Hi, we need a bench-top SCARA robot that drives small screws. Customers who build meters and small electronics still do this by hand and can't find people for it. It's M2 screws, 6 to 10 mm long, heads up to 4 mm, one every 3 seconds, two shifts a day. Trays set the parts down up to a millimetre off, and the bit still has to come within 0.2 mm of the hole. The robot must also know whether it holds a screw and whether the screw went fully home.

It should reach 450 mm from its first axis and work on parts 30 to 280 mm above the bench. Some customers hang test gear on the arm, so the arm's end must carry 5 kg. I want 30 N on the bit and up to 0.95 N m at the spindle, and the bit shouldn't give more than 0.3 mm under 50 N of thrust. Two people lift it onto the bench, so 40 kg at most. A shelf hangs 1,050 mm over the bench, and nothing may touch it with the arm raised. If the power fails, the arm must not drop.

Our benches have four M8 threads on 186 by 208 mm. The station's cabinet holds the servo drives and the 24 V supply; it runs on 220 V and can feed 1,100 W of motors. Air comes at 5 bar. The feeder blows screws down a hose of 6 mm outside and 4.5 mm inside. It all stands indoors, behind a guard. We'd build about 150 a year, as a mid-priced machine. We have mills, lathes and assembly benches, and the usual suppliers nearby for sheet metal, welding, castings, forgings, extrusions, plastics, printing, gears, springs, circuit boards, heat treatment and coating.

The designer's answer:

## Three seconds a screw

An M2 x 10 screw has 10 / 0.4 = 25 turns, which is 0.5 s at 3,000 rpm. A 60 mm driver stroke at 300 mm/s takes 0.4 s down and up. That leaves 2.1 s to move the arm and blow the next screw, so the two should overlap: the screw has to arrive at the head while the arm travels.

The worst working load is the stretched arm with 5 kg, stopped in a downward move. The arm's stiffness is judged at 50 N of thrust.

## Where the motion goes

| Choice | Taken | Rejected, and why |
|---|---|---|
| Work height | The whole arm rides on a column | A long quill at the arm's end: a 20 mm shaft 400 long (1.0 kg) and a motor (0.85 kg) at 0.51 m add 0.48 kg m², a fifth of what the shoulder swings. A camera on the arm would also lose its distance to the work |
| Pressing the bit | A short air-fed slide of about 1.4 kg | Pressing with the lift puts some 20 kg behind a 30 N push |
| Elbow drive | Motor on the elbow | A belt from the shoulder saves only 0.85 × 0.25² = 0.05 kg m² and needs a hollow link |
| Reducers | Strain-wave, 50:1 | A planetary unit with 3 arcmin of play moves the bit 0.45 mm at 510 mm |

The links are 250 and 260 mm long, so the reach is 510 mm. The lift travels 300 mm.

## Lifting the arm

Carriage, arm and payload are estimated at 21 kg, or 206 N. A 6 m/s² ramp adds 126 N. A 400 W servo of 1.27 N m on a 10 mm lead gives 2π × 1.27 / 0.010 × 0.9 = 718 N; the drive is held to 700 N. At 3,000 rpm the lift runs at 500 mm/s. The motor has a brake, because a ball screw runs back under load.

Two 20 mm rails carry four blocks, 71 mm apart in height. The arm tips them forward with about 135 N m, or 135 / 0.071 / 2 = 0.95 kN a block. Two cheeks reach from the saddle through slots beside the front cover, with 1 mm of air on each side, so screw and rails stay covered.

## Swinging it

| Axis | Inertia with 5 kg (estimate) | Torque needed to reach 360°/s | Drive limit, rated / peak |
|---|---|---|---|
| Shoulder, 400 W, size 20 | 2.5 kg m² | 2.5 × 6.28 / 0.3 s = 52 N m | 25 / 55 N m |
| Elbow, 200 W, size 17 | 0.6 kg m² | 0.6 × 6.28 / 0.15 s = 25 N m | 16 / 34 N m |

The reducers' crossed-roller bearings carry the arm. Stopping on the lift's ramp tilts the shoulder's bearing with an estimated 83 N m, against about 91 allowed. A small ball bearing under the link steadies it; I count nothing for it.

The test gear needs a seat of its own, as every other thread in the head's back plate holds a screw. Three M5 threads, 35 mm apart, therefore sit in that plate's free edge, below the depth switch's lead, and the gear hangs beside the bit. Level with that edge, 191.5 mm out from the elbow's axis, its centre may lie √(260² − 191.5²) = 176 mm from the forearm's middle line and still be no farther out than the bit. Gear on that side can meet the robot when the elbow folds, so the controller's swing limits must be set to its size.

With the elbow bent, 50 N at the bit twists the inner link by 13 N m. It is therefore 6061, solid between the two reducers and tapering from 31.5 mm at the shoulder axis to 23 mm at the elbow. Taken as 86 by 27 mm, it twists by 0.0003 rad, or 0.07 mm at the bit. Pockets would save mass but cost this stiffness.

The elbow's end stop must take ½ × 0.6 × 6.28² = 12 J. A solid dog on a steel ring runs in a groove of the link and strikes one polyurethane pad at ±133°. Over 8 mm that means a peak of 2 × 12 / 0.008 = 3 kN. With the drive still pushing at 34 N m it is about 5 kN, and on the 6.4 × 8.5 mm that the dog strikes some 90 MPa: too much for polyurethane, so pad and dog need a larger face.

## From hose to seated screw

The screw drops through a slanted inlet into two sprung jaws. A 6 mm vacuum sleeve comes down, takes the head in its 4.2 mm mouth and parts the jaws. The sleeve then stops on the work and gives way by up to 16 mm while the bit, set back 9 mm, drives on. The driver's chuck floats 4 mm, so the screw's head stops only bit and chuck.

A 16 mm cylinder with a 6 mm rod pulls with 173 mm² × 0.5 MPa = 86 N. Adding 12 N of weight and taking off 37 N of return spring, 16 N of sleeve spring and 12 N of friction leaves 33 N on the bit.

The ejector's vacuum switch reports a held screw. An inductive switch on the sleeve's carrier reports depth, and a reed switch reports the driver up. A camera with a ring light beside the nose finds the hole.

## Pieces at 150 a year

| Pieces | Material | Process and what it asks |
|---|---|---|
| Foot | A356 | Sand cast, walls about 10 mm thick, 3 mm stock on deck and underside; solid stock would weigh 20 kg |
| Spine, front cover | 6063-T6 | Extruded; long chambers and screw ports come free |
| Side shells | 5052-H32 | Laser cut, rolled |
| Column cap, carriage and forearm covers | ABS | Injection moulded; the forearm cover has 0.6° draft |
| Saddle, cheeks, shelf, link, forearm and head plates | 6061-T6 | Milled; guide faces and their shoulders in one set-up |
| Motor adapters | 6061-T6 | Turned, drilled |
| Nose, jaws, hose cap, elbow stop ring | 42CrMo4 | Milled or turned, nickel plated; nose and jaws hardened where screws rub |
| Vacuum sleeve | 420 | Drawn tube, turned, hardened |
| Chain tray, brackets, connector plate | 304 | Laser cut, folded where needed |
| Stop pads, elbow pad | TPU | Milled from sheet; no mould |
| Cover door; cover lugs | PA12; ABS | Printed |

Servos, reducers, ball screw, guides, screwdriver, cylinder, valve, ejector and camera are bought.

## Leads that twist

Nine leads climb a 14 x 44 mm cable chain on the column's front. Two end at the shoulder motor; seven go on through a conduit that arches over both arm axes between swivel fittings. The controller holds shoulder plus elbow within 180° either way. Over about 0.75 m of free lead that is 240° a metre; the leads must be rated for 360°. Clamps at both ends keep the pull off the plugs. One keyed plug carries all the motors' power, so none can be crossed.

## Building and servicing it

Foot and spine come first, then rails, screw and saddle, front cover and chain, shoulder, link, forearm and head. The harness is plugged with the forearm open. A slot in the forearm cover, closed by a door, lets the cover lift off past the conduit. With the cap and side shells off, the lift brings each grease nipple to a window in the spine. The sleeve draws out downward once its set screw is slack, and the bit follows.

## Verdicts

| Target | Verdict |
|---|---|
| Reach 450 mm | Met: 510 |
| Work at 30 to 280 mm | Met: the nose runs from 15 to 315, and the screw seats about 12 below it |
| Under 1,050 mm, arm raised | Met: the conduit's crown is at 936, or 948 on the upper buffer |
| 40 kg | Met by estimate: 35 kg |
| 5 kg at the arm's end | Load to be checked with the stiffer arm: as drawn, an estimated 8 N m are left at the shoulder's bearing. The gear hangs on three M5 threads in the back plate's edge |
| 30 N on the bit | 33 N by calculation; friction to be tested |
| 0.95 N m | Met at the spindle: the screwdriver's peak is 0.95; M2 screws need a lower setting |
| 0.3 mm under 50 N | **Missed**: about 0.6 at full reach, 0.4 with the elbow at 90° |
| Within 0.2 mm of the hole | To be tested; estimate 0.17 at the 19 N with which a screw enters |
| 3 s a screw, two shifts | To be tested with the feeder; about 5 million strokes a year for the return spring, whose fatigue life has to be worked out |
| Screw held, screw home | To be tested; the depth switch trips 0.3 mm early, so the spindle's torque must confirm the seat |
| No drop without power | Brake on the lift, spring under the driver; to be tested, also how hard the brake stops a moving arm: it must hold 206 × 0.010 / 2π = 0.33 N m, but above 9.81 × (91 / 52 − 1) = 7.4 m/s² it overloads the shoulder's bearing, so its torque must be settled first |
| 1,100 W, 220 V | Met: 400 + 400 + 200 + 100 |
| Bench threads, air, hose | Met: four holes on 186 by 208 mm, forces reckoned at 5 bar, a 6 mm hose seat with 4.3 mm clear for 4 mm heads |
| Mid price | Not costed; three moulds weigh heavily on 150 sets a year, so they and the bought drives must be priced before release |

The missed stiffness is the price of a thin link and compact reducers. To come under 0.3 mm, the inner link must be deeper, both reducers larger, and forearm and carriage stiffer too; their sizes have to be worked out with column and guides counted in, and the added weight must fit in the 5 kg left below the limit. The shoulder has to swing it too and already needs 52 of its 55 N m, so that drive's limit must rise with the larger reducer. The shoulder's stop pads give only 2 mm before the link meets their screws, so they suit slow contact, not the 49 J of a full-speed swing; the controller must prevent that. As a faulty drive may not obey it, the shoulder also needs an end stop that takes the motor's push and those 49 J, or what the heavier arm makes of them; its stroke has to be worked out and tested, and may cost some swing. A bump can press the nose down with about 410 N, so the guard is needed. At full reach that tilts the shoulder's bearing with 410 × 0.51 = 209 N m, less 52 from the weight of arm and payload. The remaining 157 exceeds the 91 allowed. The elbow's bearing sees 410 × 0.26 = 107 N m, less about 20, against 64 allowed. Both must be checked after a crash, but the cause must go too: the shoulder bears (91 + 52) / 0.51 = 280 N at the nose, so the lift's downward limit must fall from 200 to about 70 N, or the bearings must grow, with the moving arm's impact counted in. The reducers' heights and bolt circles must be checked against the supplier's drawings before ordering.

I haven't yet drawn the stiffer arm and carriage, the shoulder's end stop or the larger elbow stop in the model that follows, and I won't release it until all are in.

design.py (build123d, millimetres) builds the pieces and their assembly, and ends with product, the parts list, where each made piece names the folder of its shop programs. Part 1 of 5:

FILE: design.py
"""Column-type SCARA screw-driving robot: lift, shoulder, elbow, air-fed head and servo spindle."""
import math
from dataclasses import dataclass, replace
from functools import cache

from build123d import *


CUT = Mode.SUBTRACT
UP, DOWN, LEFT, RIGHT, FRONT, BACK = (0, 0, 1), (0, 0, -1), (-1, 0, 0), (1, 0, 0), (0, -1, 0), (0, 1, 0)
SIDES = (-1, 1)
PLAY = 0.05  # a side, between the parts of a bought unit
SEAT, TIGHT = 0.03, 0.02  # on the diameter: a pilot's play, and a pressed bearing's interference
LEAD_IN, EDGE_BREAK = 0.5, 0.3
DATUM_H = 2  # of the shoulders that a guide's reference edge is pushed against
DOWEL_ROOM, REAM_STOCK, REAM_RUN_OUT = 0.25, 0.2, 0.6  # beyond a dowel's end; on the diameter; drilled beyond the reamer
DOWEL_GRIP, DOWEL_SLIP = 0.01, 0.02  # a dowel is pressed into the first of its two pieces, and slides into the second
DOWEL_POSITION = 0.025  # the zone that the holes of a pair of dowels are held to, so that the slip takes up their distance's error
DRAFT, SHUT_OFF = 0.6, 3  # degrees, on the moulded covers, and where the halves of a mould shut on each other

# ---- Axes. Each link has its own datum, and its pieces are drawn from there.
FOOT_H, CARRIAGE_Z, SHOULDER_Y = 144, 433, -178
LINK_L, FOREARM_L = 250, 260
LINK_Z, FOREARM_Z, HEAD_Z = -9, 14, -198
SHOULDER_ANGLE, ELBOW_ANGLE = 12, 49  # from straight ahead
LIFT_DOWN, LIFT_UP, SHOULDER_SWING, ELBOW_SWING = 225, 75, 90, 130  # the controller's limits; it also holds shoulder plus elbow within 180 either way, clear of column and foot
LIMIT_AHEAD, LIFT_OVERRUN, ELBOW_STOP = 12, 12, 133  # a switch trips ahead of each of the lift's limits, and a buffer is met past it; the elbow meets its pad
FEED, OVERTRAVEL, BIT_SET_BACK, CUSHION, JAW_SWING = 60, 16, 9, 4, 6  # with its cushion pushed home, the bit can reach 3 past the sleeve
RATIO, SCREW_LEAD = 50, 10
FOOT = Pos()
COLUMN = Pos(0, 0, FOOT_H)
CARRIAGE = Pos(0, 0, CARRIAGE_Z)
LINK = CARRIAGE * Pos(0, SHOULDER_Y, LINK_Z) * Rot(0, 0, SHOULDER_ANGLE - 90)
FOREARM = LINK * Pos(LINK_L, 0, FOREARM_Z) * Rot(0, 0, ELBOW_ANGLE)
HEAD = FOREARM * Pos(FOREARM_L, 0, HEAD_Z)

# ---- Foot. Outlines are the right half's corners: x, y, radius.
FLANGE_H, PAD_H, DECK_T, FOOT_WALL, FLARE_SAG = 24, 5, 14, 11, 2.5
FOOT_BASE = [(44, -120, 100), (60, -118.5, 100), (110, -118.5, 24), (110, 120, 24)]
FOOT_TOP = [(29, -97, 14), (39, -79, 14), (85.5, -60, 18), (85.5, 83, 24)]
PAD_X, PAD_Y = 71, (-70, 37)
BOLTS = [(s * 93, y) for s in SIDES for y in (-104, 104)]
SCALLOPS = [(BOLTS, 14), ([(s * 114, 25) for s in SIDES], 20)]  # centres, radius
CAST_STOCK = 3
PANEL_Y, PANEL_Z, PANEL_W, PANEL_H, PANEL_T = 116, 62, 112, 70, 2
PANEL_WINDOW, PANEL_WALL, PANEL_LOW, SLOT_DEPTH = (-43.5, 43.5, PANEL_Z - 28.5, PANEL_Z + 27, 8.5), 14, FLANGE_H + 2, 30
SOCKET_D, SOCKET_L, SOCKET_THREAD, SOCKET_PITCH, SOCKET_ROWS = 16, 28, 12, 21.5, (76.5, 46)  # with the plug on its inner side
POWER_D, POWER_X = 28, -25  # one keyed plug carries all four motors and the brake, so that none can be crossed
SOCKETS = {"power": (POWER_X, sum(SOCKET_ROWS) / 2),
           **{name: ((k + 0.5) * SOCKET_PITCH, z) for z, row in zip(SOCKET_ROWS, (("signals", "encoders"), ("air", "camera"))) for k, name in enumerate(row)}}
DECK_SLOTS = [(0, -54, 56, 22), (0, 68, 44, 16)]  # cable ways: x, y, width, depth

# ---- Column
COLUMN_H = 674
POST_IN, POST_OUT, POST_FRONT, POST_BACK = 72.5, 84.5, -55, -29
CHANNEL_X, FLOOR_Y, SPINE_X, SPINE_BACK, SPINE_WALL = 31, 46, 76.5, 54, 4
RIB_X, RIB_W, RIB_Y, RIB_TOP, RIB_STUMP = 36, 8, 79.5, 620, 56
SPINE_BOSSES = [(s * x, y) for s in SIDES for x in (39, 68.5) for y in (8, 46)]
DOWELS, DOWEL_D, DOWEL_L = [(s * 78.5, -42) for s in SIDES], 6, 20
SHELL_X, SHELL_T, SHELL_R, SEAM = 82, 1.5, 20, 0.5
SHELL_BACK, SKIRT_Z = RIB_Y + SHELL_T, 571
CAP_SEAM = [(8, COLUMN_H, 25), (34, 626, 150), (50, SKIRT_Z, 0)]  # y, z, radius
CAP_PLAN, CAP_WALL = [(38, -77.5, 20), (85, -59, 17), (81.5, 82, 21)], 2.6
CAP_ROWS = [(565, -1, -1.2, -1), (620, -0.4, -0.6, -0.2), (655, 0, -0.2, 2), (674, 0.5, 0.1, 6), (685, 2.5, 1.5, 11), (693, 6, 3.5, 17),  # z; how far side, front and back draw in
            (698, 9, 6, 23), (703, 12, 9, 31), (707, 17, 14, 41), (710, 28, 23, 53)]
FASCIA_X, FASCIA_Y, FASCIA_T, FASCIA_PORTS = 64.5, -76, 4, [(s * 39, -68) for s in SIDES]
TRAY_X, TRAY_H, TRAY_T, TRAY_Z = 32, 14, 1.2, 6
TRAY_HOLE_X, TRAY_HOLE_Z, TRAY_SCREW_IN, TIE_HOLES = 24.5, (13.5, 666), 10, (-16, 0, 16)  # an open hole in each corner, and a screw further in
WINDOW_Z, WINDOW_W, WINDOW_H, WINDOW_LINING = 102, 48, 52, 1.2  # the harness enters the chain here
TIE_T = 3
RAIL_X, RAIL_Z, RAIL_L, RAIL_SHOULDER = 42, 33, 480, 3
SCREW_Y, SCREW_D, JOURNAL_D, TAIL_D = 14, 16, 12, 10
SUPPORT_X, SUPPORT_FRONT, SUPPORT_SEAT = 30, -5, 4  # supports and motor mount sit between two shoulders, milled with the rail seats
SUPPORT_ROOM = 0.1  # across the width; all three are pushed against the right shoulder as they are screwed down
LOWER_Z, LOWER_H, UPPER_Z, UPPER_H, MOUNT_Z, MOUNT_H = 34, 20, 459, 26, 531, 16
BUFFER_D, BUFFER_L, BUFFER_SUNK = 26, 18, 6
TAIL_BEARING, THRUST_BEARING, STUB_BEARING = (10, 26, 8, 15.1), (12, 28, 8, 17.1), (15, 24, 5, 17.9)  # bore, outside, width, inner ring
RACEWAY_DEPTH = 0.5
THRUST_NIP = 0.3  # the outer rings stand proud by more than their widths stray, so the retainer clamps them
TAIL_Z, TAIL_SEAT, RETAINER_Z = LOWER_Z + 1, 10, UPPER_Z + UPPER_H + THRUST_NIP
THRUST_Z = RETAINER_Z - 2 * THRUST_BEARING[2]
COUPLING_Z, COUPLING_L = 499, 35
KEY_HOLE_D, KEY_HOLES = 8, [(10, FLOOR_Y, COUPLING_Z + z) for z in (6, COUPLING_L - 6)]  # reach the coupling's screws from behind
SWITCH_T, SWITCH_L, SWITCH_TAIL, SWITCH_SPOT = 7.4, 23, 5, 14  # from its screw to its lead, and to the middle of a limit switch's sensing spot
LIMIT_X, LIMIT_WAY_D, FLAG_T = 14, 8, 3  # the switches lie on the channel's floor, and a steel flag covers their faces at 1.6 mm
GREASE_WINDOW = (-23, 23, 250, 270, 9)  # behind the shells; the lift brings each of the five nipples to it
NIPPLE_M, NIPPLE_THREAD, NIPPLE_Y, NIPPLE_Z = 6, 5, -21, 29.5  # M6 x 0.75, in the side of each block's outer end
PLUG_WINDOW = (-23, 23, MOUNT_Z + MOUNT_H + 8, COLUMN_H + 20, 9)  # for the lift motor's plugs

# ---- Cable chain, 14 x 44 inside
CHAIN_PITCH, CHAIN_H, CHAIN_X, CHAIN_SIDE, CHAIN_LIFT = 27, 18, 27, 2.5, 1.8
CHAIN_RUN, CHAIN_LOOP = (0, 10), (10, 25)  # one strand: the links that stand on the column, and those that go with the carriage
CHAIN_START, CHAIN_END_L, CHAIN_LOOP_Z, CHAIN_FRONT = 75, 44, 601, -147
CHAIN_SOLE, CHAIN_BOSS, CHAIN_NUT_FLOOR = 5, 7, 2.8  # the end brackets' sole, the boss that hides its nuts and screw tips, and what is left under a nut
RELIEF_T = 8  # a split insert at each end grips every lead
CHAIN_BACK = FASCIA_Y - TRAY_T - CHAIN_LIFT - CHAIN_H / 2
CHAIN_R = (CHAIN_BACK - CHAIN_FRONT) / 2
HARNESS = {  # diameter, socket, place on it, place in the chain (across, and toward the inside of its loop), angle in the conduit
    "shoulder power": (5, "power", (-7, 1), (-18.8, 3.9), None), "elbow power": (5, "power", (-5, -6), (-18.8, -1.5), -120), "driver power": (5, "power", (1, -3), (-13, -1.5), 180),
    "air": (6, "air", (0, 0), (-6.5, 1.2), -60), "io": (5.5, "signals", (-2.5, -2.5), (0, 1.2), None), "camera": (6, "camera", (0, 0), (8.8, -1), 0),
    "elbow encoder": (4.5, "encoders", (-2.5, -2.5), (14.4, -1.5), 120), "driver encoder": (4.5, "encoders", (2.5, -2.5), (19.2, -1.5), 60),
    "shoulder encoder": (4.5, "encoders", (2.5, 2.5), (19.2, 3.9), None)}

# ---- Bought drives: 60 mm servo face (50 pilot, 70 bolt circle, 14 keyed shaft)
MOTOR_W, MOTOR_FLANGE, MOTOR_PILOT, MOTOR_PCD, SHAFT_D, SHAFT_L, ROTOR_D = 60, 6.5, 50, 70, 14, 30, 34
LIFT_SIZE, SHOULDER_SIZE, ELBOW_SIZE = (132, 14), (90, 0), (76, -14)  # length, and the plugs' offset
PLUG_W, PLUG_L = 14, 18
NUT_D, NUT_FLANGE, NUT_PCD, NUT_L = 28, 48, 38, 57  # ball nut DIN 69051 form B
NUT_PORT = (0, 20, -5)  # for its grease nipple
WAVE_FLOOR, WAVE_HUB, PILOT_DEPTH = 4, 21, 3.5
LUG_T, LUG_REACH, LUG_BARREL = 0.8, 7, 12  # earth terminals, on faces that are masked from the coat


@dataclass(frozen=True)
class Reducer:
    """A strain-wave unit. Its datum is the flange's face on the output side."""
    flange_d: float
    flange_t: float
    pcd: float
    body_d: float
    hub_d: float
    hub_h: float
    centre_d: float
    spigot_d: float
    spigot_h: float
    cup_d: float
    seal_d: float

    @property
    def motor_z(self):
        return MOTOR_OVER_OUTPUT - self.hub_h

    @property
    def adapter_h(self):
        return self.motor_z - self.flange_t


@dataclass(frozen=True)
class Guide:
    """A profile rail and its block."""
    rail_w: float
    rail_h: float
    pitch: float
    screw: float
    grip: float
    block_w: float
    block_l: float
    height: float
    gap: float
    across: float
    along: float
    tapped: float


# The outlines of the catalogue's cup-type units CSG-20-2UH and CSG-17-2UH, with a wave generator bored for the servo's shaft
SIZE_20, SIZE_17 = Reducer(93, 10, 82, 72, 58, 28, 14, 56, 3, 52, 62), Reducer(79, 8, 71, 63, 49.5, 29, 10, 48, 2, 44, 54)
OUTPUT_PROUD, OUTPUT_T, CENTRE_DEPTH = 1, 14, 9.5  # the output stands proud of the body; from its face to the cup's floor; its centring bore
MOTOR_OVER_OUTPUT = 58  # the adapters' heights bring each wave generator, bottomed on its shaft, level with the teeth
RAIL_20, RAIL_12 = Guide(20, 15.5, 60, 5, 7, 42, 69, 28, 6, 32, 32, 7), Guide(12, 8, 25, 3, 3.5, 27, 35, 13, 3, 20, 15, 3.5)

# ---- Conduit, nominal 28.5, between swivel fittings with an M25 x 1.5 stem
CONDUIT_D, CONDUIT_ROOT, CONDUIT_BORE, CONDUIT_PITCH, CONDUIT_SUNK, LANE_R = 28.5, 25, 22, 4.6, 18, 6.8
FITTING_D, FITTING_H, FITTING_NECK, STEM_D, STEM_L = 37, 32, 8, 25, 10
CONDUIT_ARCH = [(1, 278), (6, 323), (19, 363), (36, 391), (59, 409), (91, 421), (134, 421), (174, 406), (205, 381), (229, 347), (243, 308), (249, 277)]

# ---- Carriage. Datum: the top of the shelf's lip.
CHEEK_IN, CHEEK_OUT, CHEEK_H, CHEEK_FOOT_X, CHEEK_FOOT_T = 65.5, 71.5, 128, 52, 8
EDGE_X, EDGE_Y, REBATE_X, REBATE_Y = 82, (-57, -78), 79, -90
EDGE_HOLE, EDGE_HOLE_D = (EDGE_X, -65, 35), 4
MID_Z, BLOCK_SPREAD = CHEEK_H / 2, 35.5
SADDLE_BACK, SADDLE_FRONT, SADDLE_H = -RAIL_20.height, -40, 140
HOUSING_Z, HOUSING_W, SHIM_T = 24, 40, 0.5  # the shim is picked to bring the nut onto the screw's axis
FLAG_Y = SCREW_Y + HOUSING_W / 2
LIMIT_Z = (CARRIAGE_Z - FOOT_H + HOUSING_Z - LIFT_DOWN + LIMIT_AHEAD + SWITCH_SPOT, CARRIAGE_Z - FOOT_H + HOUSING_Z + HOUSING_W + LIFT_UP - LIMIT_AHEAD - SWITCH_SPOT)
LIMIT_WAYS = [(LIMIT_X, FLOOR_Y, z - s * (SWITCH_TAIL + 9)) for z, s in zip(LIMIT_Z, SIDES)]  # for the switches' leads
BRIDGE_BACK, BRIDGE_FRONT, HORN_X, HORN_TOP = -101, -114, 28, 165  # 4 clear of the chain's run
BRIDGE_X = CHEEK_IN + 1  # it seats in a rebate of each cheek
BRIDGE_Y = (BRIDGE_BACK + BRIDGE_FRONT) / 2
LIP_T, PLINTH_H, NOSE_R, PLINTH_R, PLINTH_X = 8, 10, 49.5, 46.5, 61
GUSSET_L, GUSSET_H, GUSSET_T, GUSSET_X, GUSSET_BASE, GUSSET_BACK = 46, 80, 8, 48, (12, 34), (25, 68)
HANGER_X, HANGER_FRONT, HANGER_H, LOWER_PLATE_T, LOWER_PLATE_R = 65, -126, 35, 8, 39
STOP_X, STOP_Z, STOP_W, STOP_H, STOP_T, STOP_HOLES = 43.5, -25.5, 35, 17, 6, [(s * 13, t * 4) for s in SIDES for t in SIDES]
ADAPTER_BORE, CORD, GLAND_W, GLAND_DEPTH = 32, 1.5, 2.1, 1.2  # with the O-ring's groove in each reducer's flange
SHOULDER_ADAPTER = Pos(0, SHOULDER_Y, PLINTH_H + SIZE_20.flange_t)
SHOULDER_MOTOR_Z = PLINTH_H + SIZE_20.motor_z
BRACKET_T, BRACKET_TOP, TAB_Z = 2, 247, 181
BRACKET_Y = CHAIN_FRONT - CHAIN_H / 2
HOOD_WALL, HOOD_BACK, HOOD_RIM, HOOD_SLOT_Z, HOOD_HOLE_R = 2.5, -70, EDGE_Y[1] - SEAM, 160, FITTING_D / 2 + 1
HOOD_SLOT = [(-33.5, BRACKET_Y - 7, 5.5), (33.5, BRACKET_Y - 7, 5.5), (35.5, HOOD_BACK + 5, 0), (-35.5, HOOD_BACK + 5, 0)]  # for the chain; it widens by its draft
HOOD_HOLE = [(s * HOOD_HOLE_R, y, r) for s, y, r in ((-1, SHOULDER_Y - HOOD_HOLE_R, HOOD_HOLE_R), (1, SHOULDER_Y - HOOD_HOLE_R, HOOD_HOLE_R), (1, CHAIN_FRONT, 9), (-1, CHAIN_FRONT, 9))]  # open to the slot, so that the cover draws off forward
HOOD_TOWER = [  # z; radius of the nose; half width at y = -155, -132, -110, -90 and at the back
    (0, 49.5, 50, 50, 50, 50, 50), (44, 49.5, 50, 50, 50, 50, 50), (77, 48.5, 49.5, 50, 50, 50, 50), (107, 47.5, 49, 50, 50, 50, 50), (130, 47, 48.5, 49.5, 49.5, 49, 49), (150, 46.5, 47.5, 48, 48, 47, 46),
    (162, 46, 46.5, 46.5, 45, 43, 41), (174, 45.5, 44.5, 42, 37, 32, 29), (182, 43, 41, 35, 27, 23, 21), (186.5, 35, 32, 25, 19, 16, 15)]
HOOD_CHEEK = [(-210, 42, 36), (SHOULDER_Y, 60, 52.5), (-155, 67, 60), (-132, 73.5, 68), (-110, 79, 76), (-90, 81.8, 81.8), (HOOD_BACK, 82.6, 82.6)]  # y; half width of the cheek, and at its lower rim
CHEEK_REACH, CHEEK_RISE, CHEEK_FULLNESS, CHEEK_ROLL = 138, 158, 2.6, 20  # its border is a quarter of a superellipse, and it rolls off over this width

# ---- Inner link. Datum: its top face, on the shoulder axis. It is solid, as the bit's thrust twists it when the elbow is bent
ROOT_R, TIP_R, ROOT_T, LINK_SLOPE, LINK_EDGE = 44.5, 41.5, 31.5, 2, 2
ROOT_ROOM = 1  # the root is recessed, so far clear of the reducer's body
STUB_D, STUB_L, STUB_SEAT, STUB_COLLAR = SIZE_20.centre_d, 24.5, -30.5, 4  # its upper end is the pilot in the reducer's output
STUB_JOURNAL = STUB_BEARING[2] + 0.5  # the inner ring floats on it
DOG_ANGLE, DOG_SPAN, DOG_R, DOG_ROOM = 67.5, 24, 38, 0.4  # the elbow's stop: a solid dog on the forearm runs in a groove of the link
STOP_GROOVE, ELBOW_PAD_R, ELBOW_PAD_T, ELBOW_PAD_CORNER, ELBOW_PAD_ROOM = 10, 22, 9.5, 3.5, 0.1  # one pad lies in a pocket of that groove, and is struck at either end
ELBOW_PAD_SPAN = 360 - 2 * ELBOW_STOP - DOG_SPAN
ZERO_PIN, ZERO_DEPTH, SHOULDER_ZERO_R, ELBOW_ZERO_R, ELBOW_ZERO_ANGLE = 5, 8, 33, 48, 55  # a gauge pin passes with the shoulder straight ahead, and the elbow at 90

# ---- Forearm. Datum: the plate's underside, on the elbow axis.
PLATE_R, PLATE_T, PLATE_END, TAIL_FLAT = 44, 21, 186.5, -43
ELBOW_FLANGE_Z = SIZE_17.hub_h - FOREARM_Z  # the reducer hangs in the plate, with its output on the link's top
ELBOW_ADAPTER_Z, ELBOW_MOTOR_Z, ELBOW_ADAPTER_D = ELBOW_FLANGE_Z + SIZE_17.flange_t, ELBOW_FLANGE_Z + SIZE_17.motor_z, 82
RING_T, RING_BORE = 5, SIZE_17.body_d + 0.1  # the bright flange under the plate, which carries the dog
DOG_Z = 1 - FOREARM_Z - STOP_GROOVE
COVER_R, COVER_END, COVER_LOW, COVER_HIGH, COVER_STEP, COVER_EDGE, COVER_WALL = 48.5, 227, 207, 228.5, (91, 105), 8, 2.5
COVER_MOUTH = [(190, PLATE_T), (210, 39), (211.5, 141)]
STAND_X, STAND_W, STAND_Z, STAND_FOOT, STAND_T = 62, 60, 203.5, 25, 3
STAND_TAIL, STAND_WINDOW = (12, 172), (14, 26, 122, 146, 5)  # the tail's half width and lower edge; a window each side, for the leads that go on to the head
LEAD_CLAMP_Z, LEAD_CLAMP_H, LEAD_CLAMP_D, LEAD_INSERT_D = 182, 12, 29, 23  # grips the conduit's leads right under their fitting
GROMMET_X, GROMMET_D = 42, 19  # the hole passes the plug of the screwdriver's cable
COUPLER_Z, COUPLER_H, COUPLER_M, COUPLER_THREAD = 126, 14, 12, 8  # where that cable plugs in, with 23 of room over its plug
MANIFOLD_Y, MANIFOLD_Z, MANIFOLD_W, MANIFOLD_PORTS = -20, (96, 138), 12, (131, 121)  # air in and on to the valve; to the ejector
DOOR_ANGLE, DOOR_HALF, DOOR_SEAM = 130, 17, 0.3  # a slot in the cover's back passes the conduit, so that the cover lifts right off; a door shuts it
DOOR_LIP, DOOR_LAP, DOOR_FOOT, DOOR_SCREW_R = 2, 4, (8, 6), 26  # its lips lie over the slot's edges; its foot's half width and lower edge
DOOR = Rot(0, 0, DOOR_ANGLE)
CLIP_AT, CLIP_T, CLIP_REACH = (195, 21), 1, 10  # the feed hose's clip, on the cover's top
LEAD_SLOT, LEAD_SLOT_Y = (144, PLATE_END - 3), 8  # for the head's leads and air tubes
BOARD_X, BOARD_L, BOARD_W, BOARD_T, BOARD_FLOOR, SPACER_H = 111, 46, 52, 1.6, 9, 6
BOARD_HOLES = [(s * 19, t * 22) for s in SIDES for t in SIDES]
BOARD_PLUGS = {"harness": (-16, 0), "light": (17, -13), "ejector": (17, -1), "valve": (17, 11), "depth": (9, 13), "home": (9, -13)}
DRIVER_ARCH = [(GROMMET_X, 235), (47, 272), (64, 308), (90, 338), (122, 355), (153, 359), (186, 350), (215, 332)]
CAMERA_LEAD = [(153, 0, -8), (147, -11, -37), (168, -29, -22), (183, -50, 1), (196, -58, 34), (210, -63, 58), (232, -64, 61)]
LIGHT_LEAD = [(157, -5, -8), (160, -8, -23), (174, -22, -30), (176, -32, -62), (180, -37, -102), (198, -55, -116), (212, -71, -120)]
LUG_W, LUG_H, LUG_SEAT, COVER_SCREW_Y, BRACE_Y, INSERT_D, INSERT_L = 20, 24, 0.5, 38, 22, 5, 6
TAB_W, TAB_H, TAB_T = 12, 15, 4

# ---- Head. Datum: the tip of the jaws, on the bit's axis.
BACK_X, BACK_T, BACK_Y, BACK_Z = PLATE_END - FOREARM_L, 10, 28, (46, 340)
FACE_X, RIB_EDGE = BACK_X + BACK_T, 15.5
HEAD_RAIL_Z, HEAD_RAIL_L, CARRIER_BLOCK_Z, SLIDE_BLOCK_Z = 60.5, 275, 138, (210, 318)
SLIDE_X, SLIDE_Y, SLIDE_Z = FACE_X + RAIL_12.height, 18, (182, 338, 405)
SLIDE_FACE, SLIDE_BOSS_X, STEM_Y, YOKE_T = SLIDE_X + 11, -20, 10, 8
SHELF_Z, SHELF_T, SHELF_END, HEEL_Z, HEEL_END, HEEL_Y = 250, 10, 26, 235, -11, 8
DRIVER_Z = SHELF_Z + SHELF_T
HEEL_STEP, WING_Y = (-19, 240), 16  # the heel is stepped over the depth screw, and its far side carries the depth switch's target
DRIVER_W, DRIVER_FLANGE, DRIVER_GEAR, DRIVER_BODY, DRIVER_CAP, DRIVER_PILOT, SPINDLE_D = 35, 7, 53, 126, 6, 20, 9
CHUCK_HEAD, CHUCK_HEX, CUSHION_D, CUSHION_L = (9, 17), 10, 8, 17  # the driver's chuck floats in its spindle against a spring
PLUG_H, BOOT_H, BOOT_LEAN = 16, 68, -7
CYLINDER_X, CYLINDER_Z, CYLINDER_L, CYLINDER_T, CYLINDER_W, CYLINDER_BORE = BACK_X - 10, 235, 95, 20, 32, 16
ROD_Y, ROD_D, RETURN_X, THRUST_X, ROD_TOP, ROD_THREAD, NUT_THREAD, RETURN_D, THRUST_D = -23.2, 4, -57, -46.5, 320, 8, 12, 8, 7
RETURN_ROD_D, RELIEF_ROOT, RELIEF_W = 5.5, 2.9, 1.5  # the return rod fills its long spring and keeps it straight; its foot is an M4 stud with a relief
EAR_Z, EAR_H, EAR_Y, SEAT_Z, ROD_PLAY = 298, 12, -27.7, (68, 92), 0.3
EAR_HOLES = [((x, ROD_Y, EAR_Z), d + ROD_PLAY) for x, d in ((RETURN_X, RETURN_ROD_D), (THRUST_X, ROD_D))]
CARRIER_FACE, CARRIER_Z, ARM_Z, ARM_Y, ARM_END, CARRIER_EAR = SLIDE_X + 8, 125, (151, 164), 10, 13, (135, 147)
POST_X, POST_TOP, POST_STEP, PORT_Z = (-37, -7), 218, (HEEL_STEP[0] + 1, 211), 159.5
DEPTH_X, DEPTH_TOP = -13.5, HEEL_STEP[1] - OVERTRAVEL
SWITCH_X, SWITCH_W, SWITCH_Y, SWITCH_FACE = -27, 8, HEEL_Y - 1, POST_STEP[1] + 0.5  # the depth switch stands in a groove of the post's far side
SWITCH_Z = SWITCH_FACE - SWITCH_L + SWITCH_TAIL
SWITCH_RANGE, HEAD_RECESS, TRIP_AHEAD = 2.5, 1.2, 0.3  # on steel; how deep the bit stands in a seated flush head; how much sooner the switch trips
TARGET_Z = SWITCH_FACE + SWITCH_RANGE + BIT_SET_BACK + CUSHION + HEAD_RECESS - TRIP_AHEAD  # as set for a flush head; 1.6 lower for a pan head
BUSH_D, BUSH_L = 6, 3  # guides the bit and shuts the vacuum chamber
GLAND_D, GLAND_H, GLAND_THREAD, SLEEVE_D, SLEEVE_WALL, SLEEVE_TIP, SLEEVE_SUNK = 18, 15, 5, 6, 1.3, 34, 12
GLAND_M, GLAND_BORE, SLEEVE_SEAT, GLAND_GROOVES = 12, 5.2, 6.05, [(8.4, -10.5, 1), (5.2, 0, 1.5)]  # M12 x 1; grooves: root, z, width
SPANNER_HOLE, SPANNER_PIN = (-GLAND_D / 2, 0, -5.5), 3  # for a hook spanner
SLEEVE_L = ARM_Z[0] - GLAND_H + SLEEVE_SUNK - SLEEVE_TIP
SLEEVE_LAND, SLEEVE_TAPER = 0.2, 20  # its thin mouth is over the screw's head before it meets the jaws
SLEEVE_MOUTH, SLEEVE_THROAT, SLEEVE_DRILLED = 4.2, 4.4, 8  # the head's rim seals on the cone at the mouth's floor; the throat at the top clears the bit's shank
DRILL_POINT = 0.3  # of a 118 degree drill, in diameters
CHAMBER_L, PORT_D, PORT_THREAD, PORT_L = 11, 5, 5, 9  # the vacuum chamber and its M5 port
BRANCH_Z, BRANCH_L, BRANCH_TILT = 6.5, 12, 30  # of the port's elbow fitting
BIT_TIP, BIT_L, BIT_D, BIT_GROOVE, BLADE_D, BLADE_L = SLEEVE_TIP + BIT_SET_BACK, 212, 4, 16, 2.5, 115  # 4 mm round shank; the thin blade runs the sleeve's whole length
BIT_TOP = BIT_TIP + BIT_L
NOSE_Z, NOSE_ARM_T, NOSE_ARM_Y, NOSE_BOSS = 48, 10, 11, 10
NOSE_X, NOSE_Y, NOSE_HEAD_Z, SPOUT_Y, SPOUT_Z, INLET_D, INLET_ANGLE, INLET_Z, INLET_L = 9, 10.5, 28, 5, 12, 4.6, 21, 8, 38
INLET_WALL, NOSE_BEVEL = (4.2, 6.9), 1.5  # from the inlet's axis to its outer face, at the spout and at the mouth
INLET = Pos(0, 0, INLET_Z) * Rot(0, INLET_ANGLE, 0)
HOSE_D, HOSE_SUNK = 6, 12  # the feeder's hose, 6 x 4.5, butts on a shoulder
HOSE_CAP_L, HOSE_CAP_IN, HOSE_CAP_R, HOSE_NIP = 8, -2.2, 1.6, 0.2  # the near half of the mouth is a cap; screwed home, it closes the bore by the nip
JAW_W, JAW_PIVOT, JAW_PIN, JAW_SPRING_Z, JAW_SPRING_D, JAW_SPRING_Y = 11, (7.8, 35), 2, 42.5, 3, (4, 8.5)
JAW_TAPER, JAW_INSIDE, JAW_EYE, SPRING_POCKET, NOSE_BORE = 1.5, SPOUT_Y + 0.3, JAW_PIN + 0.2, JAW_SPRING_D + 0.3, SLEEVE_D + 0.2
JAW_FUNNEL = [(1.5, 0), (1.5, 5.6), (3.6, SPOUT_Z - 0.6)]  # from the axis to each flat flank, z: it holds an M2 screw, 6 to 10 long, by its 4 mm head
JAW_ROOT_R = 1  # where a jaw's two flanks meet
JAW_BACK, JAW_BEVEL = [(3.5, 0), (8.5, 14), (NOSE_Y, NOSE_HEAD_Z), (NOSE_Y, NOSE_Z - 2)], 1  # y, z; both its long edges are bevelled
VALVE_T, VALVE_Y, VALVE_Z, VALVE_H, EJECTOR_T, EJECTOR_Y, EJECTOR_Z, EJECTOR_H = 17, 15, 90, 47, 10.5, -21, 92, 51
VALVE_PORTS, PORT_H = [(BACK_X - 11, -6), (BACK_X - 4.5, 1), (BACK_X - 11, 8)], 16  # supply, up, down
EJECTOR_SUPPLY = (BACK_X - EJECTOR_T - 4.5, EJECTOR_Y, EJECTOR_Z + EJECTOR_H)  # the mouth of its elbow
HOME_Y, HOME_Z, HOME_W, HOME_L = 6, 55, 4, 22  # the cylinder's switch, which sees the piston at the top
SHEET_T, ANGLE_X, ANGLE_Z = 2, -41, (89, 158)
CAMERA_PLUG_X, CAMERA_PLUG_H, CAMERA_BOOT = 8, 24, 9
CAMERA_X, CAMERA_Y, CAMERA_W, CAMERA_Z, CAMERA_H, LENS_L = -21, -60, 29, 132, 34, 45
BAR_T, BAR_Z, LIGHT_D, LIGHT_H, LIGHT_Z, GUARD_Y, GUARD_TOP = 10, (120, 222), 62, 17, 83, (-33, -81.5), 162
BAR_Y = CAMERA_Y + CAMERA_W / 2 + BAR_T / 2

# ---- Metric screws: pitch, clearance hole, counterbore, cap head, key
METRIC = {2: (0.4, 2.4, 4.4, 3.8, 1.5), 2.5: (0.45, 2.9, 5, 4.5, 2), 3: (0.5, 3.4, 6.5, 5.5, 2.5), 4: (0.7, 4.5, 8, 7, 3), 5: (0.8, 5.5, 10, 8.5, 4), 6: (1, 6.6, 11, 10, 5), 8: (1.25, 9, 15, 13, 6)}
CAP, BUTTON, SUNK, GRUB, HEX = "ISO4762", "ISO7380", "ISO10642", "ISO4026", "ISO4017"
HEXAGONS = {4: (7, 2.8, 2), 5: (8, 3.5, 2.5)}  # across flats, a bolt's head, a thin nut


# ---- Modelling helpers
def box(x0, x1, y0, y1, z0, z1, mode=Mode.ADD):
    with Locations(((x0 + x1) / 2, (y0 + y1) / 2, (z0 + z1) / 2)):
        Box(abs(x1 - x0), abs(y1 - y0), abs(z1 - z0), mode=mode)


def facing(points, way):
    return [Plane(origin=p, z_dir=way).location for p in points]


def rounds(points, way, d, length, mode=Mode.ADD):
    """Cylinders that start at the points and run that way."""
    with Locations(*facing(points, way)):
        Cylinder(d / 2, length, align=(Align.CENTER, Align.CENTER, Align.MIN), mode=mode)


def holes(points, way, d, depth):
    rounds(points, way, d, depth, CUT)


def cones(points, way, d0, d1, length, mode=CUT):
    with Locations(*facing(points, way)):
        Cone(d0 / 2, d1 / 2, length, align=(Align.CENTER, Align.CENTER, Align.MIN), mode=mode)


def seat(point, way, d, depth):
    """A bore with a lead-in."""
    holes([point], way, d, depth)
    cones([point], way, d + 2 * LEAD_IN, d, LEAD_IN)


def drilled(point, way, d, depth):
    """A hole that ends in the drill's point."""
    holes([point], way, d, depth)
    cones([Vector(point) + Vector(way) * depth], way, d, 0, DRILL_POINT * d)


def outline(corners):
    """A face through corners (x, y) or (x, y, radius)."""
    points, ends, edges = [Vector(c[0], c[1]) for c in corners], [], []
    for k, p in enumerate(points):
        r = corners[k][2] if len(corners[k]) > 2 else 0
        a, b = (points[k - 1] - p).normalized(), (points[(k + 1) % len(points)] - p).normalized()
        half = math.acos(max(-1, min(1, a.dot(b)))) / 2
        ends.append((p + a * (r / math.tan(half)), p + (a + b).normalized() * (r / math.sin(half) - r), p + b * (r / math.tan(half))) if r else (p,))
    for last, this in zip(ends[-1:] + ends, ends):
        if (this[0] - last[-1]).length > 1e-6:
            edges.append(Edge.make_line(last[-1], this[0]))
        if len(this) == 3:
            edges.append(Edge.make_three_point_arc(*this))
    return Face(Wire(edges))


def both(half):
    """The corners of a right half, and their mirror images."""
    return [*half, *((-c[0], *c[1:]) for c in reversed(half))]


def oblong(x0, x1, y0, y1, r=0):
    return [(x0, y0, r), (x1, y0, r), (x1, y1, r), (x0, y1, r)]


def inset(corners, d):
    """An anticlockwise outline, moved inward by d."""
    out = []
    for k, (x, y, r) in enumerate(corners):
        a = (Vector(x, y) - Vector(*corners[k - 1][:2])).normalized()
        b = (Vector(*corners[(k + 1) % len(corners)][:2]) - Vector(x, y)).normalized()
        shift = Vector(-a.Y - b.Y, a.X + b.X) * (d / (1 + a.dot(b)))
        out.append((x + shift.X, y + shift.Y, max(r - math.copysign(1, a.cross(b).Z) * d, 1)))
    return out


def prism(corners, axis, start, end, mode=Mode.ADD):
    """An outline in (x, y), (y, z) or (x, z), drawn out along z, x or y."""
    plane, way = {"z": (Plane.XY, UP), "x": (Plane.YZ, RIGHT), "y": (Plane.XZ, BACK)}[axis]
    extrude(Pos(Vector(way) * min(start, end)) * (plane * outline(corners)), abs(end - start), dir=way, mode=mode)


def spin(corners, mode=Mode.ADD):
    """An outline in (radius, z), revolved about z."""
    revolve(Plane.XZ * outline(corners), Axis.Z, mode=mode)


def stack(levels, ruled=True):
    """A solid lofted through (z, corners)."""
    return Solid.make_loft([Pos(0, 0, z) * outline(corners).outer_wire() for z, corners in levels], ruled)


def ring(count, pcd, z, start=0, x=0, y=0):
    return [(x + pcd / 2 * math.cos(a), y + pcd / 2 * math.sin(a), z) for a in (math.radians(start + 360 * k / count) for k in range(count))]


def sector(inner, outer, middle, span, corner=0):
    """A piece of a ring about the origin, with its inner corners rounded."""
    with BuildSketch() as plan:
        Circle(outer)
        Circle(inner, mode=CUT)
        Polygon((0, 0), *(ring(1, 4 * outer, 0, middle + s * span / 2)[0][:2] for s in SIDES), align=None, mode=Mode.INTERSECT)
        if corner:
            fillet(plan.vertices().sort_by_distance((0, 0, 0))[:2], corner)
    return plan.sketch


def evenly(rows, count):
    """Rows at even steps, on curves through the given ones that never overshoot."""
    steps = [math.hypot(b[0] - a[0], max(abs(v - u) for u, v in zip(a[1:], b[1:]))) for a, b in zip(rows, rows[1:])]
    rates = [[(v - u) / h for u, v in zip(a, b)] for a, b, h in zip(rows, rows[1:], steps)]
    slopes = [rates[0], *([2 * p * q / (p + q) if p * q > 0 else 0 for p, q in zip(a, b)] for a, b in zip(rates, rates[1:])), rates[-1]]
    out = []
    for i in range(count):
        s, k = i * sum(steps) / (count - 1), 0
        while k < len(steps) - 1 and s > steps[k]:
            s, k = s - steps[k], k + 1
        t, h = s / steps[k], steps[k]
        out.append([(1 + 2 * t) * (1 - t) ** 2 * a + t * (1 - t) ** 2 * h * p + t * t * (3 - 2 * t) * b + t * t * (t - 1) * h * q
                    for a, b, p, q in zip(rows[k], rows[k + 1], slopes[k], slopes[k + 1])])
    return out


def nose_corners(x, y, r):
    """From the corner (x, y) along tangents round a nose of radius r on the shoulder axis."""
    lean = math.acos(r / math.hypot(x, y - SHOULDER_Y)) - math.atan2(y - SHOULDER_Y, x)
    return (0, SHOULDER_Y - r / math.sin(lean), r)


@dataclass(frozen=True)
class Screws:
    """One pattern of screws. Its points lie on the joint face, the heads lie that way from it, and grip is the clamped length."""
    standard: str
    d: float
    length: float
    grip: float
    way: tuple
    points: list

    @property
    def article(self):
        return f"{self.standard} M{self.d}x{self.length}"

    @property
    def inward(self):
        return tuple(-v for v in self.way)

    @property
    def depth(self):
        return math.ceil(2 * (self.length - self.grip + 1.5 * METRIC[self.d][0])) / 2

    def at(self, height, frame=Pos()):
        return [tuple((frame * Pos(Vector(p) + Vector(self.way) * height)).position) for p in self.points]

    def tap(self, through=None, frame=Pos()):
        pitch = METRIC[self.d][0]
        holes(self.at(0, frame), self.inward, self.d, through or self.depth)
        if not through:
            holes(self.at(0, frame), self.inward, self.d - pitch, self.depth + 2 * pitch)

    def clear(self, sunk=0, frame=Pos()):
        hole, counterbore = METRIC[self.d][1:3]
        holes(self.at(0, frame), self.way, hole, self.grip)
        if self.standard == SUNK:
            cones(self.at(self.grip, frame), self.inward, 2.24 * self.d, hole, (2.24 * self.d - hole) / 2)
        if sunk:
            holes(self.at(self.grip, frame), self.way, counterbore, sunk)

    def threads(self, depth=None, frame=Pos()):
        return [thread(False, self.d, METRIC[self.d][0], a, b) for a, b in zip(self.at(0, frame), self.at(-(depth or self.depth), frame))]

    def copies(self, frame=Pos()):
        return [frame * place * make_screw(self.standard, self.d, self.length) for place in facing(self.at(self.grip), self.way)]


@dataclass(frozen=True)
class Dowels:
    """One pattern of dowels, half in each of two reamed pieces. Its points lie on the joint face, and the second piece lies that way from it."""
    d: float
    length: float
    way: tuple
    points: list

    @property
    def article(self):
        return f"ISO2338 {self.d}x{self.length}"

    @property
    def depth(self):
        return self.length / 2 + DOWEL_ROOM

    def into(self, side):
        return tuple(side * v for v in self.way)

    def bore(self, side):
        return self.d + (DOWEL_SLIP if side > 0 else -DOWEL_GRIP)

    def at(self, frame=Pos()):
        return [tuple((frame * Pos(p)).position) for p in self.points]

    def ream(self, side, frame=Pos()):
        drill, end = self.d - REAM_STOCK, self.depth + REAM_RUN_OUT
        holes(self.at(frame), self.into(side), self.bore(side), self.depth)
        holes(self.at(frame), self.into(side), drill, end)
        cones([Vector(p) + Vector(self.into(side)) * end for p in self.at(frame)], self.into(side), drill, 0, 0.3 * drill)

    def copies(self, frame):
        return [frame * place * Pos(0, 0, -self.length / 2) * make_dowel(self.d, self.length) for place in facing(self.points, self.way)]


def thread(male, d, pitch, start, end):
    return {"male": male, "d": d, "pitch": pitch, "from": list(start), "to": list(end)}


def block_points(guide):
    return [(s * guide.across / 2, -guide.height, t * guide.along / 2) for s in SIDES for t in SIDES]


def rail_holes(guide, length):
    return [guide.pitch * (k + 0.5) for k in range(round(length / guide.pitch))]


# ---- Screw patterns, each from the datum of its link. Every screw and plain nut goes in with thread-locking compound, but for those at the plastic covers:
# the cap's, hood's, cover's and door's screws have a nylon patch, and the clip's screw has its locknut.
BENCH_SCREWS = Screws(CAP, 8, FLANGE_H - 0.5, FLANGE_H - 0.5, UP, [(x, y, 0) for x, y in BOLTS])  # M8 x 35, drawn only down to the station's table
PANEL_SCREWS = Screws(BUTTON, 4, 8, PANEL_T, BACK, [(s * 50, PANEL_Y, PANEL_Z + t * 28) for s in SIDES for t in SIDES])
PANEL_EARTH = Screws(BUTTON, 4, 10, PANEL_T, BACK, [(0, PANEL_Y, sum(SOCKET_ROWS) / 2)])
SPINE_SCREWS = Screws(CAP, 8, 30, DECK_T - 2, DOWN, [(x, y, 0) for x, y in SPINE_BOSSES])
FASCIA_SCREWS = Screws(CAP, 4, 25, DECK_T - 2, DOWN, [(x, y, 0) for x, y in FASCIA_PORTS])
TIE_SCREWS = Screws(CAP, 4, 12, TIE_T, UP, [(x, y, COLUMN_H) for x, y in FASCIA_PORTS])
TIE_ROOT_SCREWS = Screws(CAP, 5, 12, TIE_T, UP, [(s * 39, 8, COLUMN_H) for s in SIDES])
RAIL_SCREWS = Screws(CAP, 5, 16, RAIL_20.grip, FRONT, [(s * RAIL_X, 0, RAIL_Z + z) for s in SIDES for z in rail_holes(RAIL_20, RAIL_L)])
LIMIT_SCREWS = Screws(SUNK, 3, 12, SWITCH_T, FRONT, [(LIMIT_X, FLOOR_Y, z) for z in LIMIT_Z])
LOWER_SCREWS, UPPER_SCREWS, MOUNT_SCREWS = (Screws(CAP, 6, 20, SPINE_BACK - FLOOR_Y, BACK, [(s * x, FLOOR_Y, z) for s in SIDES])
                                            for x, z in ((22, LOWER_Z + LOWER_H / 2), (22, UPPER_Z + UPPER_H / 2), (13, MOUNT_Z + 6)))
RETAINER_SCREWS = Screws(CAP, 4, 12, TIE_T + THRUST_NIP, UP, [(s * 15, SCREW_Y + t * 14, UPPER_Z + UPPER_H) for s in SIDES for t in SIDES])
MOTOR_SCREWS = Screws(CAP, 5, 14, MOTOR_FLANGE, UP, ring(4, MOTOR_PCD, 0, 45))
SHELL_SCREWS = Screws(BUTTON, 4, 8, SHELL_T, BACK, [(s * RIB_X, RIB_Y, z) for s in SIDES for z in (25, 285, 545)])
CAP_SCREWS = Screws(BUTTON, 4, 10, 3, BACK, [(s * RIB_X, RIB_Y, 610) for s in SIDES])
TRAY_SCREWS = Screws(BUTTON, 3, 5, TRAY_T, FRONT, [(s * TRAY_HOLE_X, FASCIA_Y, z - t * TRAY_SCREW_IN) for s in SIDES for t, z in zip(SIDES, TRAY_HOLE_Z)])
CHAIN_SCREWS = Screws(BUTTON, 4, 12, TRAY_T + CHAIN_SOLE, FRONT, [(-14, FASCIA_Y, 37), (14, FASCIA_Y, 49)])

LIFT_BLOCKS = [(s * RAIL_X, 0, MID_Z + t * BLOCK_SPREAD) for s in SIDES for t in SIDES]
BLOCK_SCREWS = Screws(CAP, 5, 12, 6, FRONT, [(x + a, b, z + c) for x, _, z in LIFT_BLOCKS for a, b, c in block_points(RAIL_20)])
NUT_SCREWS = Screws(CAP, 5, 20, 10, DOWN, ring(4, NUT_PCD, HOUSING_Z, 45, y=SCREW_Y))
HOUSING_SCREWS = Screws(CAP, 5, 16, 6, FRONT, [(s * 12, SADDLE_BACK, HOUSING_Z + HOUSING_W / 2 + t * 11) for s in SIDES for t in SIDES])
FLAG_SCREWS = Screws(SUNK, 3, 8, FLAG_T, BACK, [(s * 11, FLAG_Y, HOUSING_Z + 26) for s in SIDES])
CHEEK_SCREWS = Screws(CAP, 6, 18, CHEEK_FOOT_T, FRONT, [(s * 58.5, SADDLE_FRONT, MID_Z + t * BLOCK_SPREAD) for s in SIDES for t in (-1, 0, 1)])
CHEEK_DOWELS = Dowels(4, 8, FRONT, [(s * 58.5, SADDLE_FRONT, MID_Z + t * 9) for s in SIDES for t in SIDES])
BRIDGE_SCREWS = [Screws(SUNK, 5, 16, CHEEK_OUT - BRIDGE_X, (s, 0, 0), [(s * BRIDGE_X, BRIDGE_Y, MID_Z + t * 45) for t in (-1, 0, 1)]) for s in SIDES]
HANGER_SCREWS = Screws(CAP, 6, 45, 31, DOWN, [(x, BRIDGE_Y, PLINTH_H) for x in (-34, 0, 34)])
BRIDGE_DOWELS = Dowels(4, 8, UP, [(s * 17, BRIDGE_Y, PLINTH_H) for s in SIDES])
GUSSET_FOOT_SCREWS = Screws(CAP, 4, 20, 12, DOWN, [(s * GUSSET_X, BRIDGE_FRONT - a, PLINTH_H) for s in SIDES for a in GUSSET_BASE])
GUSSET_BACK_SCREWS = Screws(CAP, 4, 16, 9, BACK, [(s * GUSSET_X, BRIDGE_FRONT, PLINTH_H + a) for s in SIDES for a in GUSSET_BACK])
GUSSET_TAPS = [replace(GUSSET_FOOT_SCREWS, points=[(a, 0, 0) for a in GUSSET_BASE]), replace(GUSSET_BACK_SCREWS, way=LEFT, points=[(0, 0, a) for a in GUSSET_BACK])]
STOP_PAD = Pos(STOP_X, HANGER_FRONT, STOP_Z)
STOP_SCREWS = Screws(CAP, 2.5, 6, 1.5, FRONT, [(s * STOP_X + a, HANGER_FRONT, STOP_Z + b) for s in SIDES for a, b in STOP_HOLES])
LOWER_PLATE_SCREWS = Screws(BUTTON, 5, 16, LOWER_PLATE_T, DOWN, [(s * x, y, -LIP_T - HANGER_H) for s in SIDES for x, y in ((58, -107), (49, -119))])

SHOULDER_SCREWS = Screws(CAP, 5, 40, SIZE_20.motor_z, UP, ring(8, SIZE_20.pcd, PLINTH_H, 22.5, y=SHOULDER_Y))
BRACKET_SCREWS = [Screws(BUTTON, 4, 10, BRACKET_T, (s, 0, 0), [(s * HORN_X, BRIDGE_Y, z) for z in (140, 156)]) for s in SIDES]
CHAIN_END_SCREWS = Screws(BUTTON, 4, 8, BRACKET_T, FRONT, [(0, BRACKET_Y, z) for z in (221, 235)])
HOOD_SCREWS = [Screws(BUTTON, 3, 8, 3.1, (s, 0, 0), [(s * REBATE_X, -84, MID_Z + t * 54) for t in SIDES]) for s in SIDES]
HOOD_NOSE_SCREW = Screws(BUTTON, 3, 8, NOSE_R - PLINTH_R, FRONT, [(0, SHOULDER_Y - PLINTH_R, PLINTH_H / 2)])
CARRIAGE_EARTH = Screws(CAP, 4, 8, LUG_T, FRONT, [(38, BRIDGE_FRONT, 112)])
WAVE_SCREW = Screws(CAP, 5, 12, WAVE_FLOOR, DOWN, [(0, 0, -SHAFT_L)])

ROOT_SEAT = PLINTH_H - SIZE_20.hub_h - LINK_Z
ROOT_SCREWS = Screws(CAP, 6, 20, 12.5, DOWN, ring(8, 32, ROOT_SEAT, 22.5))
TIP_SCREWS = Screws(CAP, 5, 25, 17, DOWN, ring(6, 27, 0, x=LINK_L))
TIP_DOWEL = Dowels(SIZE_17.centre_d, 18, UP, [(LINK_L, 0, 0)])  # the pilot in the elbow reducer's output

ELBOW_SCREWS = Screws(CAP, 4, 12, RING_T, DOWN, ring(8, SIZE_17.pcd, 0))
DOG_DOWEL = Dowels(4, 8, DOWN, ring(1, SIZE_17.pcd - 1, 0, DOG_ANGLE))
ELBOW_ADAPTER_SCREWS = Screws(CAP, 4, 30, 22, UP, ring(8, SIZE_17.pcd, ELBOW_FLANGE_Z, 13))
STAND_SCREWS = Screws(CAP, 4, 10, STAND_T, UP, [(STAND_X + 17, s * 18, PLATE_T) for s in SIDES])
CLAMP_SCREW = Screws(CAP, 4, 12, STAND_T, RIGHT, [(STAND_X, 0, 184)])
COUPLER_SCREW = Screws(CAP, 4, 10, STAND_T, RIGHT, [(STAND_X, 0, COUPLER_Z + COUPLER_H + 10)])
LEAD_CLAMP_SCREWS = Screws(CAP, 4, 12, STAND_T, LEFT, [(-STAND_W / 2, s * 6, LEAD_CLAMP_Z) for s in SIDES])
DOOR_TOP_SCREW = Screws(BUTTON, 3, 10, COVER_LOW + DOOR_LIP - STAND_Z, UP, ring(1, 2 * DOOR_SCREW_R, STAND_Z, DOOR_ANGLE))
DOOR_FOOT_SCREW = Screws(BUTTON, 3, 10, COVER_R + DOOR_LIP - PLATE_R, ring(1, 2, 0, DOOR_ANGLE)[0], ring(1, 2 * PLATE_R, 12.5, DOOR_ANGLE))
CLIP_SCREW = Screws(BUTTON, 4, 12, COVER_WALL + 2 * CLIP_T, UP, [(*CLIP_AT, COVER_HIGH - COVER_WALL)])
COVER_HOLES = [((0, 0, COVER_LOW - COVER_WALL), FITTING_D + 1), ((GROMMET_X, 0, COVER_LOW - COVER_WALL), GROMMET_D), (CLIP_SCREW.points[0], METRIC[CLIP_SCREW.d][1])]
MANIFOLD_SCREWS = Screws(CAP, 3, 8, STAND_T, LEFT, [(STAND_X + STAND_T, MANIFOLD_Y, MANIFOLD_Z[0] + z) for z in (5, 14)])
TIE_BASE_SCREW = Screws(CAP, 3, 10, 5, UP, [(LEAD_SLOT[0] + 9, 13.3, PLATE_T)])
FOREARM_EARTH = Screws(CAP, 4, 8, LUG_T, UP, [(54, -7, PLATE_T)])
BOARD_SCREWS = Screws(CAP, 3, 16, SPACER_H + BOARD_T, UP, [(BOARD_X + x, y, BOARD_FLOOR) for x, y in BOARD_HOLES])
COVER_SCREWS = Screws(CAP, 4, 20, 15, DOWN, [(x, s * COVER_SCREW_Y, PLATE_T) for x in (62, 125) for s in SIDES])
TAB_SCREW = Screws(CAP, 3, 8, TAB_T, LEFT, [(TAIL_FLAT, 0, 12.5)])
FOREARM_ZERO = Dowels(ZERO_PIN, 2 * ZERO_DEPTH, UP, [ring(1, 2 * ELBOW_ZERO_R, 0, ELBOW_ZERO_ANGLE)[0]])  # the gauge pin's seat
BRACE_FOOT_SCREWS = Screws(CAP, 4, 20, 12, DOWN, [(PLATE_END - a, s * BRACE_Y, PLATE_T) for s in SIDES for a in GUSSET_BASE])

BACK_SCREWS = Screws(CAP, 6, 16, 4, RIGHT, [(BACK_X, s * 13, PLATE_T / 2 - HEAD_Z) for s in SIDES])
BACK_DOWELS = Dowels(4, 8, RIGHT, [(BACK_X, s * 23, 15.5 - HEAD_Z) for s in SIDES])
BRACE_BACK_SCREWS = Screws(CAP, 4, 12, 5, RIGHT, [(BACK_X, s * BRACE_Y, PLATE_T - HEAD_Z + a) for s in SIDES for a in GUSSET_BACK])
CYLINDER_SCREWS = Screws(CAP, 4, 30, CYLINDER_T, LEFT, [(BACK_X, s * 12, CYLINDER_Z + z) for s in SIDES for z in (20, 80)])
HEAD_RAIL_SCREWS = Screws(CAP, 3, 10, RAIL_12.grip, RIGHT, [(FACE_X, 0, HEAD_RAIL_Z + z) for z in rail_holes(RAIL_12, HEAD_RAIL_L)])
SLIDE_SCREWS, CARRIER_SCREWS = (Screws(CAP, 3, 8, 5, RIGHT, [(SLIDE_X, a, z + c) for z in zs for a, _, c in block_points(RAIL_12)])
                                for zs in (SLIDE_BLOCK_Z, [CARRIER_BLOCK_Z]))
SHELF_SCREWS = Screws(CAP, 4, 14, 6, LEFT, [(SLIDE_FACE, 0, HEEL_Z + 6), *((SLIDE_FACE, s * 6, SHELF_Z + SHELF_T / 2) for s in SIDES)])
SHELF_DOWELS = Dowels(3, 8, RIGHT, [(SLIDE_FACE, s * 13.5, SHELF_Z + SHELF_T / 2) for s in SIDES])
DRIVER_SCREWS = Screws(CAP, 3, 12, 6.5, DOWN, [(s * 13, t * 13, DRIVER_Z) for s in SIDES for t in SIDES])
EAR_SCREWS = Screws(CAP, 3, 12, 6, FRONT, [(x, -SLIDE_Y, EAR_Z + EAR_H / 2) for x in (-39, -31)])
YOKE_SCREWS = Screws(CAP, 4, 16, YOKE_T, UP, [((SLIDE_X + SLIDE_FACE) / 2, s * 5, SLIDE_Z[2]) for s in SIDES])
SEAT_SCREWS = Screws(CAP, 3, 12, 6.5, LEFT, [(FACE_X, -18, SEAT_Z[0] + z) for z in (4, 12)])
ROD_SEAT, ROD_EAR = (Screws(CAP, ROD_D, ROD_THREAD, 0, UP, [(x, ROD_Y, z)]) for x, z in ((RETURN_X, SEAT_Z[1]), (THRUST_X, CARRIER_EAR[1])))
POST_SCREWS = Screws(CAP, 3, 16, 9.5, DOWN, [(x, 0, ARM_Z[1]) for x in (-29, -15)])
DEPTH_SCREW = Screws(HEX, 4, 12, DEPTH_TOP - POST_TOP - HEXAGONS[4][1], UP, [(DEPTH_X, 0, POST_TOP)])  # set from the side with a spanner; a thin nut locks it
TARGET_SCREW = Screws(HEX, 5, 12, HEEL_Z - TARGET_Z - HEXAGONS[5][1], DOWN, [(SWITCH_X, SWITCH_Y + SWITCH_T / 2, HEEL_Z)])  # likewise; the depth switch sees its steel head
SWITCH_SCREW = Screws(CAP, 3, 16, SWITCH_T, BACK, [(SWITCH_X, SWITCH_Y, SWITCH_Z)])
SLEEVE_SCREW = Screws(GRUB, 3, 6, 0, BACK, [(0, GLAND_D / 2, -6)])  # from the gland's datum
NOSE_ARM_SCREWS = Screws(CAP, 5, 14, 5, LEFT, [(FACE_X, 0, NOSE_Z + NOSE_ARM_T / 2)])
NOSE_ARM_DOWELS = Dowels(3, 8, RIGHT, [(FACE_X, s * 7.8, NOSE_Z + NOSE_ARM_T / 2) for s in SIDES])
NOSE_SCREW = Screws(GRUB, 4, 6, 0, BACK, [(0, NOSE_BOSS / 2 + 6, NOSE_Z + NOSE_ARM_T / 2)])
HOSE_SCREW = Screws(CAP, 2, 8, SPOUT_Y, FRONT, [(4.7, 0, INLET_L - 3.8)])  # from the inlet's datum
VALVE_SCREWS = Screws(CAP, 3, 20, VALVE_T - 3.5, LEFT, [(BACK_X, s * 8, VALVE_Z + 20) for s in SIDES])
EJECTOR_SCREWS = Screws(CAP, 3, 12, EJECTOR_T - 3.5, LEFT, [(BACK_X, EJECTOR_Y, EJECTOR_Z + z) for z in (15, 28)])
